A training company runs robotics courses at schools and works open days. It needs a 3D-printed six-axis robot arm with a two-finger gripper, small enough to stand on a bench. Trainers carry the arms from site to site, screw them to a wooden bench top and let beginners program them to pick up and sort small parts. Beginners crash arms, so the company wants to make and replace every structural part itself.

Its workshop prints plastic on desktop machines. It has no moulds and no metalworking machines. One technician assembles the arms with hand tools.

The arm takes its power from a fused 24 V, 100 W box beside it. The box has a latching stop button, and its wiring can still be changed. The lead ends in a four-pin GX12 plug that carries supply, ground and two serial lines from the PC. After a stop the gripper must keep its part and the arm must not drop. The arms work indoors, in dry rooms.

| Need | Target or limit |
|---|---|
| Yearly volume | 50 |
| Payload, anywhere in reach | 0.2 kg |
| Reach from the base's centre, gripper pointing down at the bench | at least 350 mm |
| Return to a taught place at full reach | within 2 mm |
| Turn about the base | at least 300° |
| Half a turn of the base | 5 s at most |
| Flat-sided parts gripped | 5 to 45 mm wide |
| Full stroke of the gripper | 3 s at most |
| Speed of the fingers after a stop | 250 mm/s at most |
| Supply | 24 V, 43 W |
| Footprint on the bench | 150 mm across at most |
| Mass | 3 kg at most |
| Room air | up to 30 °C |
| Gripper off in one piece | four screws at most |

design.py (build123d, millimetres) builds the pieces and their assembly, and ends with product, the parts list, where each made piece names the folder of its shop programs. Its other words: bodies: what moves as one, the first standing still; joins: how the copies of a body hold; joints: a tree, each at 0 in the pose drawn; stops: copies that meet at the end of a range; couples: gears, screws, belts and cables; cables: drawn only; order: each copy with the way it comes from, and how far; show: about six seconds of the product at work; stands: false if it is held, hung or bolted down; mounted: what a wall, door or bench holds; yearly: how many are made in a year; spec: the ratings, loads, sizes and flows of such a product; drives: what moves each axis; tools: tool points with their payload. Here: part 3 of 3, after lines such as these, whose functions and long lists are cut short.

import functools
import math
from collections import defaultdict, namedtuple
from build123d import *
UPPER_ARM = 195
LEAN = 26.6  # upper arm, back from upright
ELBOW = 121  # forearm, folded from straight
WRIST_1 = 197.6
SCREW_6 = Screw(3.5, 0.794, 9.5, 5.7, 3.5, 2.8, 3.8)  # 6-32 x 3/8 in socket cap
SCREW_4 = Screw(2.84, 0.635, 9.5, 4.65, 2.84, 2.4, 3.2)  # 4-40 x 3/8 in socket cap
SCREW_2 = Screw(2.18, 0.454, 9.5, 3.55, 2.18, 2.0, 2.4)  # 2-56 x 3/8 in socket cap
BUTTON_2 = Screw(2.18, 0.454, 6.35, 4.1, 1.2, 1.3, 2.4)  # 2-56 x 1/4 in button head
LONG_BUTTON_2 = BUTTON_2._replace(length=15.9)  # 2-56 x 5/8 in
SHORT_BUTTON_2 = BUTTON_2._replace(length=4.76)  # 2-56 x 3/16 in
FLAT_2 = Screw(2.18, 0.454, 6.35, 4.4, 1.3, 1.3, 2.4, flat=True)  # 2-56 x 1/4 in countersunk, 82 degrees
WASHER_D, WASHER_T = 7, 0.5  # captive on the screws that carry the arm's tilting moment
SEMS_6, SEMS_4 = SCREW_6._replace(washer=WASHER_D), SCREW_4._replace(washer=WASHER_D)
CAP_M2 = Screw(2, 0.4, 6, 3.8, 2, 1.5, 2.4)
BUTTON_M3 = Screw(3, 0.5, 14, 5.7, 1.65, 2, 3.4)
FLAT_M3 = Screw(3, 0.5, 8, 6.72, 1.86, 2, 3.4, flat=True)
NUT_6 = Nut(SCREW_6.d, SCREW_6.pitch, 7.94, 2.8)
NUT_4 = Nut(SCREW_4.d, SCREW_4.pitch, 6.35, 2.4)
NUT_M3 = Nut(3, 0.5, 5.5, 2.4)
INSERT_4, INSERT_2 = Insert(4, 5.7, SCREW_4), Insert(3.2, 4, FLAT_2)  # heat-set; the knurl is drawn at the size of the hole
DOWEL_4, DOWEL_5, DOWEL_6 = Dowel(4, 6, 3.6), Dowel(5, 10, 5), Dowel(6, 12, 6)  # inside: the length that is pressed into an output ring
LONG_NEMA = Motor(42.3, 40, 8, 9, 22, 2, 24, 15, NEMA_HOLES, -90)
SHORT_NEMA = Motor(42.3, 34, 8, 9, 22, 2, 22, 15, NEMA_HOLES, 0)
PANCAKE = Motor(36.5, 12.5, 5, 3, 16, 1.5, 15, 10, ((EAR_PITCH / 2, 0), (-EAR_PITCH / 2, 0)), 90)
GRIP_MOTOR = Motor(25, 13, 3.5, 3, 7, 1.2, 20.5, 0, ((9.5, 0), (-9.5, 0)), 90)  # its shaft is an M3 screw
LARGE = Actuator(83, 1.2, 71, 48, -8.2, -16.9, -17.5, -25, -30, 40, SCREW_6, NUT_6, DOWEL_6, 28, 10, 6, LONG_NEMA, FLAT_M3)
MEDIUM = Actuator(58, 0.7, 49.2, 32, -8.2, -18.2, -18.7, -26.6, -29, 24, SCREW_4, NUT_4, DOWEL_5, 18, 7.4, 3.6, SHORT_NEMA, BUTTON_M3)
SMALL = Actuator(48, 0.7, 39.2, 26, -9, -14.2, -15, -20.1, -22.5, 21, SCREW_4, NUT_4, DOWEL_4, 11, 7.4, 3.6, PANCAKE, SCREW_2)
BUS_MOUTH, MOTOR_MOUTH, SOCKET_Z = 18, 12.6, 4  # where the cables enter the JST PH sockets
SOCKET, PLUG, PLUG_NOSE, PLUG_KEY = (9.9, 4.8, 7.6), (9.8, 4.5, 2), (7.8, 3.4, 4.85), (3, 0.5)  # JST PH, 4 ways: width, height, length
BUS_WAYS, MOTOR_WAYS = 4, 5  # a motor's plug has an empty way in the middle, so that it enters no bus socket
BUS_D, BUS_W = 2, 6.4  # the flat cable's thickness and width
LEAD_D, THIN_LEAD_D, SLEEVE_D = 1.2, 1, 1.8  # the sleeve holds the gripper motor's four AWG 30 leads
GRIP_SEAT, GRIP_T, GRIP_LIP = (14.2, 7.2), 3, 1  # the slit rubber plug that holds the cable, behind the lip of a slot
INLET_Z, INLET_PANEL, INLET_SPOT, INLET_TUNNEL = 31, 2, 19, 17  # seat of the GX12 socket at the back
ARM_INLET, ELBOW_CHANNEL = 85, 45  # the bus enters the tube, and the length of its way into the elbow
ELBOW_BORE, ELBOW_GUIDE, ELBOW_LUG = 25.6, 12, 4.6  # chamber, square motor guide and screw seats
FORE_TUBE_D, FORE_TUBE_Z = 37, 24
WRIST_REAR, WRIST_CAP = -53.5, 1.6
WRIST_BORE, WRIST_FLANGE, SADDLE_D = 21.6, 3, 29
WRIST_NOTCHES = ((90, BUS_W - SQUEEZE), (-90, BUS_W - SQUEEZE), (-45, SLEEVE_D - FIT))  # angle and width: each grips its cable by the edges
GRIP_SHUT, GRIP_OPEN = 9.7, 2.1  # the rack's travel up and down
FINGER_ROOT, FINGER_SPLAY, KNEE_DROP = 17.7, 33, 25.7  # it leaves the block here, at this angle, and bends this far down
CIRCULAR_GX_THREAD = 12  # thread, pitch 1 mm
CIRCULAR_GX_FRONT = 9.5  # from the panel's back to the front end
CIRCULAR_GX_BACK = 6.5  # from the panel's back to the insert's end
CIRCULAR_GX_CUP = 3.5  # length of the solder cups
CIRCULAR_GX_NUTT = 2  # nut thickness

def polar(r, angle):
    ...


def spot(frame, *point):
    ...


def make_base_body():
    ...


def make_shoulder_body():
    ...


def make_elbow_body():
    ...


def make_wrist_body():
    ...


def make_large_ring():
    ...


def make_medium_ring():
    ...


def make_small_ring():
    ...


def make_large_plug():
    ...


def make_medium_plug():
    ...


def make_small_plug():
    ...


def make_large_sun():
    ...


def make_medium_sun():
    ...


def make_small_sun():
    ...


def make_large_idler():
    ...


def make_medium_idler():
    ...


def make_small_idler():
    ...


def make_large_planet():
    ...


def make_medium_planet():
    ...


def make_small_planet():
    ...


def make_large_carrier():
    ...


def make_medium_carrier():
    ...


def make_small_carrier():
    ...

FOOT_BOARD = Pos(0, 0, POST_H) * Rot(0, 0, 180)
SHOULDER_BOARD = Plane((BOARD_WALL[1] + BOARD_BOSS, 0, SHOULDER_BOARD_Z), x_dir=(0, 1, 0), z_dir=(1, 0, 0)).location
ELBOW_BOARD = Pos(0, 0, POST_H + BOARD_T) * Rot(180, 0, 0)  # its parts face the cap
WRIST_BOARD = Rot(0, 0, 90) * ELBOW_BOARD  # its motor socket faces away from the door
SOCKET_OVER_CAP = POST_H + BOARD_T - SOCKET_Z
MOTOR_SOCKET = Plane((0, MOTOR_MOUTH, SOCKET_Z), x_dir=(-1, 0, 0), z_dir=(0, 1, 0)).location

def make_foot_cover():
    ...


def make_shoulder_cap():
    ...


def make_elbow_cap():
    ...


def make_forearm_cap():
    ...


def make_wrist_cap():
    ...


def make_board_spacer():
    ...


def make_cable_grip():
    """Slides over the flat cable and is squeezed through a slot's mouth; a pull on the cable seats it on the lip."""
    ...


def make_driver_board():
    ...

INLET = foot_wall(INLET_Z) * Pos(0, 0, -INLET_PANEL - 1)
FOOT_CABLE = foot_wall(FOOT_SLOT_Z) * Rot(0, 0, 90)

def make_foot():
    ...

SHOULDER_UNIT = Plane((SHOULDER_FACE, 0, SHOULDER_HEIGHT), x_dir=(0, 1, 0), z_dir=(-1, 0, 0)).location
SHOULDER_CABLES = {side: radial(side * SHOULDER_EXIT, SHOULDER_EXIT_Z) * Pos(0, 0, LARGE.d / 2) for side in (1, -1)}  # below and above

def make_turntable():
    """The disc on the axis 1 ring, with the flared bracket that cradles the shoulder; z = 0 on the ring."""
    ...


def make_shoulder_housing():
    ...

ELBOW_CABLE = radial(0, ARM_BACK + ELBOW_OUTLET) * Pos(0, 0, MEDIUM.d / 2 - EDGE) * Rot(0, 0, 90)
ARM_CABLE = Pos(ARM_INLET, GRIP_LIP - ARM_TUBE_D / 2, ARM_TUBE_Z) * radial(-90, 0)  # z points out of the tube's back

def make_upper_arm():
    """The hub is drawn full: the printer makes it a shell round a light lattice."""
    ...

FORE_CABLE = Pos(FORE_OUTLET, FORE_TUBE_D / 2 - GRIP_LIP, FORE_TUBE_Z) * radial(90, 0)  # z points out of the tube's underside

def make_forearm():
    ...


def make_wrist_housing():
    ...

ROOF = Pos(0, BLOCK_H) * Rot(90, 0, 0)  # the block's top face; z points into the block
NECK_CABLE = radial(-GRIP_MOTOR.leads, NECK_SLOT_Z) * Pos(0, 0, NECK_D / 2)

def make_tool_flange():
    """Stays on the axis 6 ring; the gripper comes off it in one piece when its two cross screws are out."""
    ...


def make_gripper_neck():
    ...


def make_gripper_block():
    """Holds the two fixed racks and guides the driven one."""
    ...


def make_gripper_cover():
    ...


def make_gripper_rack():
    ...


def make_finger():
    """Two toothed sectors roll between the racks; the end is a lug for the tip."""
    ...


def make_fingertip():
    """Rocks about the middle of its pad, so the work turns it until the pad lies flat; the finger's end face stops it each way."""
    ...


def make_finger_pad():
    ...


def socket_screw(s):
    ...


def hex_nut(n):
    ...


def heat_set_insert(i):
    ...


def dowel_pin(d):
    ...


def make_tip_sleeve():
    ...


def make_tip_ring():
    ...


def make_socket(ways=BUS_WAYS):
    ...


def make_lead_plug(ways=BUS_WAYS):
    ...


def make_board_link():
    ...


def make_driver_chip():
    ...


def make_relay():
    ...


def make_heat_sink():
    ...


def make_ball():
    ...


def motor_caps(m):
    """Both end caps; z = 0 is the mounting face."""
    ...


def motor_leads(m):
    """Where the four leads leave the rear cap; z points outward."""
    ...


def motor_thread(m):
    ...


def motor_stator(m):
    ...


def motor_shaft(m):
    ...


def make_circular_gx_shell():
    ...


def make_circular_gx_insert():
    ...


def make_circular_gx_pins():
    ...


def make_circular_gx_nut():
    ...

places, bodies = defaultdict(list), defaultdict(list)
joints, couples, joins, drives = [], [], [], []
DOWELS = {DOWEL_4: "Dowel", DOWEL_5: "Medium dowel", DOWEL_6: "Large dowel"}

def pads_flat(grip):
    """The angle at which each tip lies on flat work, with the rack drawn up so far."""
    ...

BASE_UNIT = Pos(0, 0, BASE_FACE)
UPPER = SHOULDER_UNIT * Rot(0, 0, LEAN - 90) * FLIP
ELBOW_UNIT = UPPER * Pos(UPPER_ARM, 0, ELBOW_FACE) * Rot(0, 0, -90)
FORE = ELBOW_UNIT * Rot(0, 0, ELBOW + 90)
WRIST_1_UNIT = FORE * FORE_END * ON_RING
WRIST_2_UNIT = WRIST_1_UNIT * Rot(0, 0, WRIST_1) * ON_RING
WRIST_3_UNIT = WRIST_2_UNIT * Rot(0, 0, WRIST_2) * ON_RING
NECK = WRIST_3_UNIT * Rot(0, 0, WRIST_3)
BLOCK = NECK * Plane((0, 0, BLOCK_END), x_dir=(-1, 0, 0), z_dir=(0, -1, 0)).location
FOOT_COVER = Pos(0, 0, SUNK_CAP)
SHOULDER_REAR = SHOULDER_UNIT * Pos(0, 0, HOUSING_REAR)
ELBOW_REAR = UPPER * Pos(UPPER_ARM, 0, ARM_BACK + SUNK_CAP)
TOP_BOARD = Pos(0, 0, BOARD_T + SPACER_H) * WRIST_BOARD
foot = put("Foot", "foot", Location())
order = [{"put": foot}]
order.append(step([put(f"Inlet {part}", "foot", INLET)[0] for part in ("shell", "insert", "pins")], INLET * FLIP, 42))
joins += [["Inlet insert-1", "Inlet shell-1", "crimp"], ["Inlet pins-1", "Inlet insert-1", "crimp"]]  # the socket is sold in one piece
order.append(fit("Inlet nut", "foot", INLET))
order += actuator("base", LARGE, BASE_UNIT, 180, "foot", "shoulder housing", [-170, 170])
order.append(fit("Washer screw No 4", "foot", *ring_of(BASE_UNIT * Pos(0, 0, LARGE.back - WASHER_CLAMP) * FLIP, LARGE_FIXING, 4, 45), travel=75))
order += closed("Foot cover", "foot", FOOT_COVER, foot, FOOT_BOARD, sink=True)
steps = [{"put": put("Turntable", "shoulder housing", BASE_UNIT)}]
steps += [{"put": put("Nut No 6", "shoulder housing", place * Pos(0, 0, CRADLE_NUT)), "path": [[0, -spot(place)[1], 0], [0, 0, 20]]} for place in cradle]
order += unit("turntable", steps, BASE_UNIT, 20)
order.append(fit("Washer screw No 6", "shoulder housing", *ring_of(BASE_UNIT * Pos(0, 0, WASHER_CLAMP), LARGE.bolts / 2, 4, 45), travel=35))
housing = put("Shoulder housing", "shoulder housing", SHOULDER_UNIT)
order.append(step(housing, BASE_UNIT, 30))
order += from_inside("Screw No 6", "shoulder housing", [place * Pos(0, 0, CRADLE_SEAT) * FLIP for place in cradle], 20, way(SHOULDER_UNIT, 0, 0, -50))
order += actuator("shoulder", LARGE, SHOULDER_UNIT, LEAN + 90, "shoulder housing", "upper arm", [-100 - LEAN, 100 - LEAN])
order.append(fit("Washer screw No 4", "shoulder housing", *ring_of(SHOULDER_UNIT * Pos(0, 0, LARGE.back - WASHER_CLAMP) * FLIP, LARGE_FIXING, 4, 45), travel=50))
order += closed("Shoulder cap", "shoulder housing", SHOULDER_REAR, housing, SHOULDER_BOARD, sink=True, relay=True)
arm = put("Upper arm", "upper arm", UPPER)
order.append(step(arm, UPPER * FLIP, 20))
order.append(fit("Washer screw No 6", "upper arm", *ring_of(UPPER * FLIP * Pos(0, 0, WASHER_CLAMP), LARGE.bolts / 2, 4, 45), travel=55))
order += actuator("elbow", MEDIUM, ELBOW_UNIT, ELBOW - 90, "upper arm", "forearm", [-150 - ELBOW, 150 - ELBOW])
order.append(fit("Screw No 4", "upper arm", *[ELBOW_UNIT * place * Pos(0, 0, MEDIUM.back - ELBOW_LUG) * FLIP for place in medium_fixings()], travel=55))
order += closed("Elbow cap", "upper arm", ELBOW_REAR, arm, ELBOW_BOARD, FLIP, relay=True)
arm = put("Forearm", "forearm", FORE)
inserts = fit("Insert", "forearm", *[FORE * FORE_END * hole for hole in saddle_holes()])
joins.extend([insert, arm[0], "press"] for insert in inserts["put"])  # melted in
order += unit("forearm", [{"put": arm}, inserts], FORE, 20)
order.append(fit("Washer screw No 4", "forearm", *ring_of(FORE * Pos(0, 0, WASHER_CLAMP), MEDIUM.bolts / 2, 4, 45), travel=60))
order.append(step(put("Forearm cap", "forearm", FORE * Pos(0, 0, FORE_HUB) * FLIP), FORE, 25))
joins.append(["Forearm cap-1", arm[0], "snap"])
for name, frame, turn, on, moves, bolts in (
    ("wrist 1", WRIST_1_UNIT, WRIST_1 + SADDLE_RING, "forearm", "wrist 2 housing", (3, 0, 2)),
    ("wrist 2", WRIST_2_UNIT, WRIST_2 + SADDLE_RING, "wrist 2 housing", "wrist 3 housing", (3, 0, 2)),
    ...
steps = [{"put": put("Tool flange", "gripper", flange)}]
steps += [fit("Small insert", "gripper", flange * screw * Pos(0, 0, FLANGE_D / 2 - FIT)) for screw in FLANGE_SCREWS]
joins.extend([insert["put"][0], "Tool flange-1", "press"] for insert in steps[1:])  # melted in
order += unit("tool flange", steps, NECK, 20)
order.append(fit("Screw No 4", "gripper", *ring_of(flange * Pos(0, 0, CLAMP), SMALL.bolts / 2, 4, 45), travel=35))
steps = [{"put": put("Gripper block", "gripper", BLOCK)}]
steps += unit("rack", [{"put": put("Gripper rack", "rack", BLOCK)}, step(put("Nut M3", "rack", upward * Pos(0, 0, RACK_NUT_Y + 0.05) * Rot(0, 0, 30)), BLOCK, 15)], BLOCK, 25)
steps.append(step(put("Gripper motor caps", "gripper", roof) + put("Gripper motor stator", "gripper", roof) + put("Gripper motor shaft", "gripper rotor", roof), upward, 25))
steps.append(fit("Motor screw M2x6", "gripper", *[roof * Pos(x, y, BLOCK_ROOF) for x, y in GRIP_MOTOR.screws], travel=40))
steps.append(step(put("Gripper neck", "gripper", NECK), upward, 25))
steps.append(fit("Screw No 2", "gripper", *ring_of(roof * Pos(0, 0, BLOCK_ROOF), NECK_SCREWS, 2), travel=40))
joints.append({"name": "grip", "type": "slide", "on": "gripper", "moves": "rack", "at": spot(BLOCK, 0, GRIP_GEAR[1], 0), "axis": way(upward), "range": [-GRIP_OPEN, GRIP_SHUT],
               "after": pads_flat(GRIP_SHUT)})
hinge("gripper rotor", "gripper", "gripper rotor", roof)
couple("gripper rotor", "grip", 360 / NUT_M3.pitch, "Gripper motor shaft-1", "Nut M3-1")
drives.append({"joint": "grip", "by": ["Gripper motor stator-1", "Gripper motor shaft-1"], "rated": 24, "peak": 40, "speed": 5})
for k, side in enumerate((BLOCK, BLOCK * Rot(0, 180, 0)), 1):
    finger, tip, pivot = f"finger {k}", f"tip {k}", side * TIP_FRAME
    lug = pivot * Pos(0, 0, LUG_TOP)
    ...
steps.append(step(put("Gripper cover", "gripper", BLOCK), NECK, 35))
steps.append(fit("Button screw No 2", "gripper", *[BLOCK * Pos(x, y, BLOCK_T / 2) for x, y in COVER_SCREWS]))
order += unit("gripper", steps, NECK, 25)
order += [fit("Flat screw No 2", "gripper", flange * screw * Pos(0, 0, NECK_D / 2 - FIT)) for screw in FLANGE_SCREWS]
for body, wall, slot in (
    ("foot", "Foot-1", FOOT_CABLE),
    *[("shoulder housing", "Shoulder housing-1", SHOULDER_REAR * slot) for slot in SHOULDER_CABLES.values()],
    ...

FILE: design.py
# ================================================================ electrics
# Rail      24 V from a 100 W supply box outside the robot, through a 2 A slow fuse and a relay that a latching stop button drops:
#           that cuts all drives. It comes in with ground and the PC's two serial lines at the GX12 inlet (5 A a pin).
#           The dropped relay puts 2.2 ohm across the rail, into which the motors generate through their drivers' diodes:
#           a stretched arm sinks at about 25 deg/s and doesn't fall. A suppressor on each board keeps the rail under 33 V.
#           When the rail falls to about 11 V, a relay on the shoulder's and on the elbow's board shorts that motor's two windings.
#           Its 12 V coil draws 10 mA through a 10 V Zener diode.
# Bus       flat four-core cable, AWG 24, JST PH plugs (2 A), from board to board; under 1.8 A with all motors at their highest current.
#           No actuator is hollow, so it crosses each joint in a loop that is long enough for the whole range.
#           In wrist 3 a pin strip carries it on from the gripper's board to that of the joint.
# Logic     5 V, 12 mA with the chip's own, from each TMC2226's regulator, for the board's ATtiny412 and thermistor.
# Motors    each on the TMC2226 of its own board (2 A a phase at most), by four leads and a five-way JST PH plug. Highest currents:
#           base, 1.1 A, board in the foot; shoulder, 1.1 A, board on the shoulder cap; elbow, 0.6 A, board on the elbow cap;
#           wrists 1 to 3, 0.35 A, boards on the wrist caps; gripper, 0.4 A, second board on the wrist 3 cap.
#           Each lead lies in a loop that lets its cap stand 45 mm off. The motors run open loop, without brakes, encoders or
#           switches: after each start the joints are jogged onto their index marks, and the ranges count from there.
#           Every move ends from the same side, which takes up play in the teeth.
# Heat      a driver gives no current until its controller has set one; then it follows the load, and falls to a third at rest
#           (the gripper's to none: its screw locks itself; the shoulder's only to 0.5 A and the elbow's to 0.27 A, which hold
#           5.4 and 2.1 N m without help from friction). Every drum is vented, and the two 1.1 A drivers carry heat sinks
#           (under 1 W on average, 25 K/W). Each controller adds its motor's losses to what its thermistor reads, and holds the next
#           move back when the motor reaches 60 C or the board 70 C.
WORLD = Location()
WRIST_1_REAR, WRIST_2_REAR, WRIST_3_REAR = [frame * Pos(0, 0, WRIST_REAR) for frame in (WRIST_1_UNIT, WRIST_2_UNIT, WRIST_3_UNIT)]


def run(body, frame, *corners):
    return [(body, (frame * Pos(*corner)).position) for corner in corners]


def bus_plug(body, board, side, *straight):
    """From the plug in a bus socket outward."""
    return run(body, board, *[(side * (BUS_MOUTH + out), 0, SOCKET_Z) for out in (PLUG[2], *straight)])


def motor_plug(body, board, straight):
    """Into the plug in the motor socket."""
    return run(body, board * MOTOR_SOCKET, (0, 0, straight), (0, 0, PLUG[2]))


def coil(body, frame, r, z, start, end):
    """A lead's slack, laid round the drum's axis from one angle to another."""
    bends = math.ceil(abs(end - start) / 45)
    turn = (end - start) / bends
    return run(body, frame, *[(*polar(r / math.cos(math.radians(turn / 2)), start + turn * (k + 0.5)), z) for k in range(bends)])


def leads(body, face, m, straight):
    return run(body, face * motor_leads(m), (0, 0, -1), (0, 0, straight))


def cable(d, *runs):
    """Rounds each corner of the way as widely as its two legs allow."""
    owners, corners = zip(*[corner for part in runs for corner in part])
    legs = [b - a for a, b in zip(corners, corners[1:])]
    room = [leg.length / (1 if k in (0, len(legs) - 1) else 2) for k, leg in enumerate(legs)]
    marks = [(owners[0], corners[0], legs[0])]
    for k in range(1, len(legs)):
        cut = min(room[k - 1], room[k])
        marks += [(owners[k], corners[k] - legs[k - 1].normalized() * cut, legs[k - 1]), (owners[k], corners[k] + legs[k].normalized() * cut, legs[k])]
    marks.append((owners[-1], corners[-1], legs[-1]))
    apart = marks[:1] + [mark for before, mark in zip(marks, marks[1:]) if (mark[1] - before[1]).length > 0.5]
    through = [[body, [round(v, 2) for v in at], [round(v, 3) for v in leg.normalized()]] for body, at, leg in apart]
    return {"d": d, "finish": "#e8e2cc plastic" if d == BUS_D else "red plastic", "through": through}


def wrist_leads(body, rear, board):
    """Three quarters round the motor, and down to its socket."""
    face, r = rear * Pos(0, 0, SMALL.back - WRIST_REAR), (PANCAKE.size / 2 + WRIST_BORE) / 2
    z = SMALL.back - WRIST_REAR + motor_leads(PANCAKE).position.Z
    return cable(THIN_LEAD_D, leads(body, face, PANCAKE, r - PANCAKE.size / 2), coil(body, rear, r, z, PANCAKE.leads, 345), run(body, rear, (r - 0.5, 0, z)), motor_plug(body, board, 6))


def shoulder_exit(side):
    """From the board on the shoulder cap, round the motor and out through the slot on that side."""
    body = "shoulder housing"
    return bus_plug(body, SHOULDER_REAR * SHOULDER_BOARD, side, 8) + run(body, SHOULDER_REAR * SHOULDER_CABLES[side], (0, 0, -14.7), (0, 0, 5), (0, 0, 17))


BACK_FACE, SIDE_LEAD, NOTCH_WAY = Pos(0, 0, LARGE.back), ELBOW_BORE - 1.6, (3, 18.5)
ELBOW_COIL_R, ELBOW_COIL_Z = 20.5, 9.8  # between the board and the motor
cables = [
    # bus: inlet, foot, shoulder, elbow, wrists 1 to 3
    cable(BUS_D, run("foot", INLET, (0, 0, -CIRCULAR_GX_BACK - CIRCULAR_GX_CUP), (0, 0, -22)), run("foot", WORLD, (31, 20, 12)), bus_plug("foot", FOOT_COVER * FOOT_BOARD, -1, 13)[::-1]),
    cable(BUS_D, bus_plug("foot", FOOT_COVER * FOOT_BOARD, 1, 13), run("foot", WORLD, (-27, 25, 14), (-6, 25, 22)), run("foot", FOOT_CABLE, (0, 0, -23), (0, 0, -8), (0, 0, 18)),
          run("foot", WORLD, (-62, 108, 62), (-52, 128, 100)), run("shoulder housing", WORLD, (45, 70, 95)), shoulder_exit(1)[::-1]),
    cable(BUS_D, shoulder_exit(-1), run("shoulder housing", WORLD, (25, 65, 195)), run("upper arm", UPPER, (45, -85, -55)), run("upper arm", UPPER * ARM_CABLE, (0, 0, 17), (0, 0, -18)),
          run("upper arm", UPPER, (UPPER_ARM - ELBOW_CHANNEL - 10, 0, -30)), bus_plug("upper arm", ELBOW_REAR * ELBOW_BOARD, -1, 16)[::-1]),
    cable(BUS_D, bus_plug("upper arm", ELBOW_REAR * ELBOW_BOARD, 1, 2.6), run("upper arm", UPPER * Pos(UPPER_ARM, 0) * ELBOW_CABLE, (0, 0, -5.5), (0, 0, 17)),
          run("upper arm", ELBOW_REAR, (15, -45, -15), (-15, -100, -25)), run("forearm", FORE, (-100, 25, -45), (-45, 0, FORE_TUBE_Z), (-20, 0, FORE_TUBE_Z)),
          run("forearm", FORE * FORE_CABLE, (0, 0, GRIP_LIP - FORE_TUBE_D / 2), (0, 0, 17)), bus_plug("forearm", WRIST_1_REAR * WRIST_BOARD, 1, *NOTCH_WAY)[::-1]),
    cable(BUS_D, bus_plug("forearm", WRIST_1_REAR * WRIST_BOARD, -1, *NOTCH_WAY), run("forearm", WRIST_1_REAR, (35, -28, 35), (65, 0, 65)), run("wrist 2 housing", WRIST_2_REAR, (-15, 25, -30)),
          bus_plug("wrist 2 housing", WRIST_2_REAR * WRIST_BOARD, 1, *NOTCH_WAY)[::-1]),
    cable(BUS_D, bus_plug("wrist 2 housing", WRIST_2_REAR * WRIST_BOARD, -1, *NOTCH_WAY), run("wrist 2 housing", WRIST_2_REAR, (-50, -30, -5), (-85, 10, 30)),
          bus_plug("wrist 3 housing", WRIST_3_REAR * WRIST_BOARD, -1, *NOTCH_WAY)[::-1]),
    # each motor to its board
    cable(LEAD_D, leads("foot", BASE_UNIT * BACK_FACE, LONG_NEMA, 6), run("foot", WORLD, (10, -27, 23), (26, -20, 23), (22, -9, 23), (-22, -9, 23), (-24, -26, 15)),
          motor_plug("foot", FOOT_COVER * FOOT_BOARD, 18)),
    cable(LEAD_D, leads("shoulder housing", SHOULDER_UNIT * BACK_FACE, LONG_NEMA, 8), run("shoulder housing", SHOULDER_REAR, (0, -29, 25), (22, -23, 25), (28, -13, 36)),
          motor_plug("shoulder housing", SHOULDER_REAR * SHOULDER_BOARD, 11)),
    cable(LEAD_D, leads("upper arm", ELBOW_UNIT * Pos(0, 0, MEDIUM.back), SHORT_NEMA, SIDE_LEAD - SHORT_NEMA.size / 2), run("upper arm", ELBOW_REAR, (3, -SIDE_LEAD, ELBOW_COIL_Z)),
          coil("upper arm", ELBOW_REAR, ELBOW_COIL_R, ELBOW_COIL_Z, -70, 240), motor_plug("upper arm", ELBOW_REAR * ELBOW_BOARD, 9)),
    wrist_leads("forearm", WRIST_1_REAR, WRIST_1_REAR * WRIST_BOARD),
    wrist_leads("wrist 2 housing", WRIST_2_REAR, WRIST_2_REAR * WRIST_BOARD),
    wrist_leads("wrist 3 housing", WRIST_3_REAR, WRIST_3_REAR * TOP_BOARD),
    cable(SLEEVE_D, run("gripper", BLOCK * ROOF * motor_leads(GRIP_MOTOR), (0, 0, -1)), run("gripper", NECK * NECK_CABLE, (3, 0, -2.5), (3, 0, 14)),
          run("wrist 3 housing", WRIST_3_REAR, (*polar(105, -52), 38), *[(*polar(r, WRIST_NOTCHES[2][0]), SOCKET_OVER_CAP) for r in (38, 18.5)], (17.4, -7, SOCKET_OVER_CAP)),
          motor_plug("wrist 3 housing", WRIST_3_REAR * WRIST_BOARD, 6.4)),
]

if __name__ == "__main__":
    large_ring, small_ring, wrist_body = make_large_ring(), make_small_ring(), make_wrist_body()
    wrist_housing, wrist_cap = make_wrist_housing(), make_wrist_cap()

    def copies(piece, shape):
        return [place * shape for place in places[piece]]

    assembly = Compound(children=[
        *copies("Foot", make_foot()),  # Foot
        *copies("Foot cover", make_foot_cover()),  # Foot cover
        *copies("Base body", make_base_body()),  # Base body
        *copies("Base ring", large_ring),  # Base ring
        *copies("Turntable", make_turntable()),  # Turntable
        *copies("Shoulder housing", make_shoulder_housing()),  # Shoulder housing
        *copies("Shoulder cap", make_shoulder_cap()),  # Shoulder cap
        *copies("Shoulder body", make_shoulder_body()),  # Shoulder body
        *copies("Shoulder ring", large_ring),  # Shoulder ring
        *copies("Upper arm", make_upper_arm()),  # Upper arm
        *copies("Elbow body", make_elbow_body()),  # Elbow body
        *copies("Elbow ring", make_medium_ring()),  # Elbow ring
        *copies("Elbow cap", make_elbow_cap()),  # Elbow cap
        *copies("Forearm", make_forearm()),  # Forearm
        *copies("Forearm cap", make_forearm_cap()),  # Forearm cap
        *copies("Wrist 1 housing", wrist_housing),  # Wrist 1 housing
        *copies("Wrist 1 body", wrist_body),  # Wrist 1 body
        *copies("Wrist 1 ring", small_ring),  # Wrist 1 ring
        *copies("Wrist 1 cap", wrist_cap),  # Wrist 1 cap
        *copies("Wrist 2 housing", wrist_housing),  # Wrist 2 housing
        *copies("Wrist 2 body", wrist_body),  # Wrist 2 body
        *copies("Wrist 2 ring", small_ring),  # Wrist 2 ring
        *copies("Wrist 2 cap", wrist_cap),  # Wrist 2 cap
        *copies("Wrist 3 housing", wrist_housing),  # Wrist 3 housing
        *copies("Wrist 3 body", wrist_body),  # Wrist 3 body
        *copies("Wrist 3 ring", small_ring),  # Wrist 3 ring
        *copies("Wrist 3 cap", wrist_cap),  # Wrist 3 cap
        *copies("Large sun", make_large_sun()),  # Large sun
        *copies("Large idler", make_large_idler()),  # Large idler
        *copies("Large planet", make_large_planet()),  # Large planet
        *copies("Large carrier", make_large_carrier()),  # Large carrier
        *copies("Large plug", make_large_plug()),  # Large plug
        *copies("Medium sun", make_medium_sun()),  # Medium sun
        *copies("Medium idler", make_medium_idler()),  # Medium idler
        *copies("Medium planet", make_medium_planet()),  # Medium planet
        *copies("Medium carrier", make_medium_carrier()),  # Medium carrier
        *copies("Medium plug", make_medium_plug()),  # Medium plug

        *copies("Small sun", make_small_sun()),  # Small sun
        *copies("Small idler", make_small_idler()),  # Small idler
        *copies("Small planet", make_small_planet()),  # Small planet
        *copies("Small carrier", make_small_carrier()),  # Small carrier
        *copies("Small plug", make_small_plug()),  # Small plug
        *copies("Tool flange", make_tool_flange()),  # Tool flange
        *copies("Gripper neck", make_gripper_neck()),  # Gripper neck
        *copies("Gripper block", make_gripper_block()),  # Gripper block
        *copies("Gripper cover", make_gripper_cover()),  # Gripper cover
        *copies("Gripper rack", make_gripper_rack()),  # Gripper rack
        *copies("Finger", make_finger()),  # Finger
        *copies("Fingertip", make_fingertip()),  # Fingertip
        *copies("Finger pad", make_finger_pad()),  # Finger pad
        *copies("Driver board", make_driver_board()),  # Driver board
        *copies("Board spacer", make_board_spacer()),  # Board spacer
        *copies("Cable grip", make_cable_grip()),  # Cable grip
        *copies("Long motor caps", motor_caps(LONG_NEMA)),  # Long motor caps
        *copies("Long motor stator", motor_stator(LONG_NEMA)),  # Long motor stator
        *copies("Long motor shaft", motor_shaft(LONG_NEMA)),  # Long motor shaft
        *copies("Short motor caps", motor_caps(SHORT_NEMA)),  # Short motor caps
        *copies("Short motor stator", motor_stator(SHORT_NEMA)),  # Short motor stator
        *copies("Short motor shaft", motor_shaft(SHORT_NEMA)),  # Short motor shaft
        *copies("Pancake motor caps", motor_caps(PANCAKE)),  # Pancake motor caps
        *copies("Pancake motor stator", motor_stator(PANCAKE)),  # Pancake motor stator
        *copies("Pancake motor shaft", motor_shaft(PANCAKE)),  # Pancake motor shaft
        *copies("Gripper motor caps", motor_caps(GRIP_MOTOR)),  # Gripper motor caps
        *copies("Gripper motor stator", motor_stator(GRIP_MOTOR)),  # Gripper motor stator
        *copies("Gripper motor shaft", motor_shaft(GRIP_MOTOR)),  # Gripper motor shaft
        *copies("Inlet shell", make_circular_gx_shell()),  # Inlet shell
        *copies("Inlet insert", make_circular_gx_insert()),  # Inlet insert
        *copies("Inlet pins", make_circular_gx_pins()),  # Inlet pins
        *copies("Inlet nut", make_circular_gx_nut()),  # Inlet nut
        *copies("Ball", make_ball()),  # Ball
        *copies("Driver chip", make_driver_chip()),  # Driver chip
        *copies("Relay", make_relay()),  # Relay
        *copies("Heat sink", make_heat_sink()),  # Heat sink
        *copies("Socket", make_socket()),  # Socket
        *copies("Lead plug", make_lead_plug()),  # Lead plug
        *copies("Motor socket", make_socket(MOTOR_WAYS)),  # Motor socket
        *copies("Motor plug", make_lead_plug(MOTOR_WAYS)),  # Motor plug
        *copies("Board link", make_board_link()),  # Board link
        *copies("Tip sleeve", make_tip_sleeve()),  # Tip sleeve
        *copies("Tip ring", make_tip_ring()),  # Tip ring
        *copies("Dowel", dowel_pin(DOWEL_4)),  # Dowel
        *copies("Medium dowel", dowel_pin(DOWEL_5)),  # Medium dowel
        *copies("Large dowel", dowel_pin(DOWEL_6)),  # Large dowel
        *copies("Insert", heat_set_insert(INSERT_4)),  # Insert
        *copies("Small insert", heat_set_insert(INSERT_2)),  # Small insert
        *copies("Motor screw M3x8", socket_screw(FLAT_M3)),  # Motor screw M3x8
        *copies("Motor screw M3x14", socket_screw(BUTTON_M3)),  # Motor screw M3x14
        *copies("Motor screw M2x6", socket_screw(CAP_M2)),  # Motor screw M2x6
        *copies("Screw No 6", socket_screw(SCREW_6)),  # Screw No 6
        *copies("Screw No 4", socket_screw(SCREW_4)),  # Screw No 4
        *copies("Screw No 2", socket_screw(SCREW_2)),  # Screw No 2
        *copies("Button screw No 2", socket_screw(BUTTON_2)),  # Button screw No 2
        *copies("Long button screw No 2", socket_screw(LONG_BUTTON_2)),  # Long button screw No 2
        *copies("Short button screw No 2", socket_screw(SHORT_BUTTON_2)),  # Short button screw No 2
        *copies("Flat screw No 2", socket_screw(FLAT_2)),  # Flat screw No 2
        *copies("Washer screw No 6", socket_screw(SEMS_6)),  # Washer screw No 6
        *copies("Washer screw No 4", socket_screw(SEMS_4)),  # Washer screw No 4
        *copies("Nut No 6", hex_nut(NUT_6)),  # Nut No 6
        *copies("Nut No 4", hex_nut(NUT_4)),  # Nut No 4
        *copies("Nut M3", hex_nut(NUT_M3)),  # Nut M3
    ])


# ================================================================ product
# What holds or encloses a motor, a board or a joint's gears reaches 50 to 60 C and is PETG; only these cool pieces are PLA.
COOL = ("turntable", "forearm", "forearm_cap", "tool_flange", "gripper_cover", "gripper_rack", "finger", "fingertip")


def printed(folder, colour):
    return {"folder": folder, "material": "PLA" if folder in COOL else "PETG", "finish": f"{colour} plastic"}


def inch_screw(name, s, forms_thread=False):
    thread = {"male": True, "d": s.d, "pitch": -s.pitch if forms_thread else s.pitch, "from": [0, 0, 0], "to": [0, 0, (WASHER_T if s.washer else 0) - s.length]}
    return {"bought": name, "material": "steel", "finish": "zinc steel" if s.d == SCREW_6.d else "blackened steel", "threads": [thread]}


def brass_insert(name, i):
    return {"bought": name, "material": "brass", "finish": "brass", "threads": [{"male": False, "d": i.screw.d, "pitch": i.screw.pitch, "from": [0, 0, 0], "to": [0, 0, -i.length]}]}


def inch_nut(name, n):
    return {"bought": name, "material": "steel", "finish": "zinc steel", "threads": [{"male": False, "d": n.d, "pitch": n.pitch, "from": [0, 0, 0], "to": [0, 0, n.high]}]}


def motor_pieces(piece, name, m, grams):
    screw = CAP_M2 if m is GRIP_MOTOR else FLAT_M3
    holes = [{"male": False, "d": screw.d, "pitch": screw.pitch, "from": [x, y, 0], "to": [x, y, -motor_thread(m)]} for x, y in m.screws if m is not PANCAKE]
    lead_screw = [{"male": True, "d": NUT_M3.d, "pitch": NUT_M3.pitch, "from": [0, 0, m.pilot_h], "to": [0, 0, m.shaft]}] if m is GRIP_MOTOR else []
    return {
        f"{piece} caps": {"bought": name, "material": "die-cast aluminium", "finish": "aluminium", "grams": grams[0], "threads": holes},
        f"{piece} stator": {"bought": name, "material": "laminated steel", "finish": "black paint", "grams": grams[1]},
        f"{piece} shaft": {"bought": name, "material": "stainless steel 303", "finish": "ground steel", "grams": grams[2], "threads": lead_screw},
    }


def reach(base, shoulder, elbow, tip=0, roll=0):
    """Joint values at which wrist 1 keeps the gripper plumb."""
    return {"base": base, "shoulder": shoulder, "elbow": elbow, "wrist 1": elbow - shoulder - TOOL_LEAN, "wrist 2": tip, "wrist 3": roll}


TOOL_LEAN = round(WRIST_1 + LEAN - ELBOW - 90, 1)
AT_TABLE = (-68, -5)
GREY, DARK, PALE, MAUVE, AMBER, GREEN, RED, SAND, SKY, IVORY = "#7a7a7a", "#606060", "#cfccc2", "#c096a2", "#f5a800", "#a0eaa4", "#e00c0c", "#e6cbb0", "#9fe6f2", "#f0ead8"
INLET_NAME = "GX aviation connector, 12 mm panel socket, 4 pins, 125 V, 5 A"
product = {
    "name": "Printed six-axis robot arm",
    "yearly": 50,
    "pieces": {
        "Foot": printed("foot", GREY),
        "Foot cover": printed("foot_cover", GREY),
        "Base body": printed("base_body", DARK),
        "Base ring": printed("large_ring", DARK),
        "Turntable": printed("turntable", PALE),
        "Shoulder housing": printed("shoulder_housing", PALE),
        "Shoulder cap": printed("shoulder_cap", PALE),
        "Shoulder body": printed("shoulder_body", MAUVE),
        "Shoulder ring": printed("large_ring", MAUVE),
        "Upper arm": printed("upper_arm", MAUVE),
        "Elbow body": printed("elbow_body", MAUVE),
        "Elbow ring": printed("medium_ring", MAUVE),
        "Elbow cap": printed("elbow_cap", MAUVE),
        "Forearm": printed("forearm", AMBER),
        "Forearm cap": printed("forearm_cap", AMBER),
        **{f"Wrist {k} {part}": printed(folder, colour) for k, colour in enumerate((AMBER, GREEN, RED), 1)
           for part, folder in (("body", "wrist_body"), ("ring", "small_ring"), ("housing", "wrist_housing"), ("cap", "wrist_cap"))},
        **{f"{size} {part}": printed(f"{size.lower()}_{part}", IVORY) for size in ("Large", "Medium", "Small") for part in ("sun", "idler", "planet", "carrier", "plug")},
        "Board spacer": printed("board_spacer", IVORY),
        "Cable grip": {"folder": "cable_grip", "material": "rubber NBR", "finish": "black rubber"},
        "Tool flange": printed("tool_flange", SAND),
        "Gripper neck": printed("gripper_neck", SAND),
        "Gripper block": printed("gripper_block", SAND),
        "Gripper cover": printed("gripper_cover", SAND),
        "Gripper rack": printed("gripper_rack", IVORY),
        "Finger": printed("finger", SKY),
        "Fingertip": printed("fingertip", SKY),
        "Finger pad": {"folder": "finger_pad", "material": "rubber NBR", "finish": f"{SKY} plastic"},
        "Driver board": {"folder": "driver_board", "material": "FR4", "finish": "green plastic"},
        **motor_pieces("Long motor", "NEMA stepper motor 17, 42 x 40, D shaft 5, 0.42 N m", LONG_NEMA, (53.2, 222.6, 4.1)),
        **motor_pieces("Short motor", "NEMA 17 stepper motor 42 x 34, D shaft 5 x 22, 1.3 A, 0.26 N m", SHORT_NEMA, (53.2, 162.6, 3.8)),
        **motor_pieces("Pancake motor", "round NEMA 14 stepper motor 36.5 x 12.5, two ears 43.85 apart, D shaft 5, 0.5 A, 0.07 N m", PANCAKE, (18, 32, 3)),
        **motor_pieces("Gripper motor", "can stepper motor 25 x 13 with M3 screw shaft, 0.4 A, 0.015 N m", GRIP_MOTOR, (9, 19, 1.3)),
        "Ball": {"bought": "BALL 4.5"},
        "Driver chip": {"bought": "TMC2226-SA stepper driver, HTSSOP-28", "material": "epoxy and copper", "finish": "black plastic", "grams": 0.1},
        "Relay": {"bought": "signal relay, 2 changeover contacts, 1 A, 12 V coil, 10 x 6.5 x 5.2", "material": "plastic and copper", "finish": "black plastic", "grams": 0.7},
        "Heat sink": {"bought": "stick-on heat sink 11 x 11 x 8", "material": "aluminium 6063-T6", "finish": "aluminium"},
        "Socket": {"bought": "JST S4B-PH-K side-entry socket, 4 ways, 2 A", "material": "PA66 with tinned brass pins", "finish": "white plastic", "grams": 0.2},
        "Lead plug": {"bought": "JST PHR-4 keyed plug, 4 ways, 2 A", "material": "PA66 with tinned bronze contacts", "finish": "white plastic", "grams": 0.2},
        "Motor socket": {"bought": "JST S5B-PH-K side-entry socket, 5 ways, 2 A", "material": "PA66 with tinned brass pins", "finish": "white plastic", "grams": 0.25},
        "Motor plug": {"bought": "JST PHR-5 keyed plug, 5 ways, 2 A", "material": "PA66 with tinned bronze contacts", "finish": "white plastic", "grams": 0.25},
        "Board link": {"bought": "board stacking pin strip, 4 ways, 2 mm pitch, 6.6 high, 2 A", "material": "PA66", "finish": "black plastic", "grams": 0.2},
        "Tip sleeve": {"bought": "round spacer No. 2, 1/8 x 3/8 in", "material": "brass", "finish": "brass"},
        "Tip ring": {"bought": "O-ring 3 x 1, silicone 50 Shore A", "material": "silicone", "finish": "black rubber"},
        **{name: {"bought": f"ISO2338 {dowel.d}x{dowel.length}"} for dowel, name in DOWELS.items()},
        "Motor screw M3x8": {"bought": "ISO10642 M3x8"},
        "Motor screw M3x14": {"bought": "ISO7380 M3x14"},
        "Motor screw M2x6": {"bought": "ISO4762 M2x6"},
        "Nut M3": {"bought": "ISO4032 M3"},
        "Screw No 6": inch_screw("socket cap screw 6-32 x 3/8 in", SCREW_6),
        "Screw No 4": inch_screw("socket cap screw 4-40 x 3/8 in", SCREW_4),
        "Screw No 2": inch_screw("socket cap screw 2-56 x 3/8 in", SCREW_2, True),
        "Button screw No 2": inch_screw("button head screw 2-56 x 1/4 in", BUTTON_2, True),
        "Long button screw No 2": inch_screw("button head screw 2-56 x 5/8 in", LONG_BUTTON_2, True),
        "Short button screw No 2": inch_screw("button head screw 2-56 x 3/16 in", SHORT_BUTTON_2, True),
        "Flat screw No 2": inch_screw("countersunk socket screw 2-56 x 1/4 in", FLAT_2),
        "Washer screw No 6": inch_screw("socket cap screw 6-32 x 3/8 in with captive washer", SEMS_6),
        "Washer screw No 4": inch_screw("socket cap screw 4-40 x 3/8 in with captive washer", SEMS_4),
        "Nut No 6": inch_nut("hexagon nut 6-32", NUT_6),
        "Nut No 4": inch_nut("hexagon nut 4-40", NUT_4),
        "Insert": brass_insert("knurled heat-set insert 4-40 x 5.7", INSERT_4),
        "Small insert": brass_insert("knurled heat-set insert 2-56 x 4", INSERT_2),
        "Inlet shell": {"bought": INLET_NAME, "material": "zinc alloy, nickel plated", "finish": "nickel", "grams": 5.2,
                        "threads": [{"male": True, "d": CIRCULAR_GX_THREAD, "pitch": 1, "from": [0, 0, 0], "to": [0, 0, CIRCULAR_GX_FRONT]}]},
        "Inlet insert": {"bought": INLET_NAME, "material": "phenolic", "finish": "black plastic", "grams": 0.6},
        "Inlet pins": {"bought": INLET_NAME, "material": "brass, silver plated", "finish": "brass", "grams": 0.4},
        "Inlet nut": {"bought": INLET_NAME, "material": "brass, nickel plated", "finish": "nickel", "grams": 1.0,
                      "threads": [{"male": False, "d": CIRCULAR_GX_THREAD, "pitch": 1, "from": [0, 0, INLET_PANEL], "to": [0, 0, INLET_PANEL + CIRCULAR_GX_NUTT]}]},
    },
    "bodies": dict(bodies),
    "joins": joins,
    "joints": joints,
    "couples": couples,
    "stops": [{"joint": "grip", "at": at, "between": ["Gripper rack-1", "Gripper block-1"]} for at in (-GRIP_OPEN, GRIP_SHUT)],
    "drives": drives,  # rated holds for moves; in long work at full reach the controllers' heat limit sets the pace
    "tools": [{"on": "Gripper block-1", "at": spot(BLOCK, 0, -KNEE_DROP, 0), "payload_kg": 0.2}],
    "cables": cables,
    "order": order,
    "show": [
        {"move": {**reach(-25, *AT_TABLE, roll=-25), "grip": -2}, "seconds": 2.3},
        {"move": {"grip": 4, **pads_flat(4)}, "seconds": 1.3},
        {"move": reach(5, -38, -30, tip=45, roll=15), "seconds": 1.2},
        {"move": reach(35, *AT_TABLE, roll=35), "seconds": 1.2},
        {"move": {"grip": 1.5}, "seconds": 0.6},
        {"move": {**reach(0, 0, 0), "wrist 1": 0, "grip": 0}, "seconds": 2.3},
    ],
    "stands": False,
    "mounted": ["Foot-1"],
    "spec": {"grams": 2600, "volts": 24, "watts": 43},
}
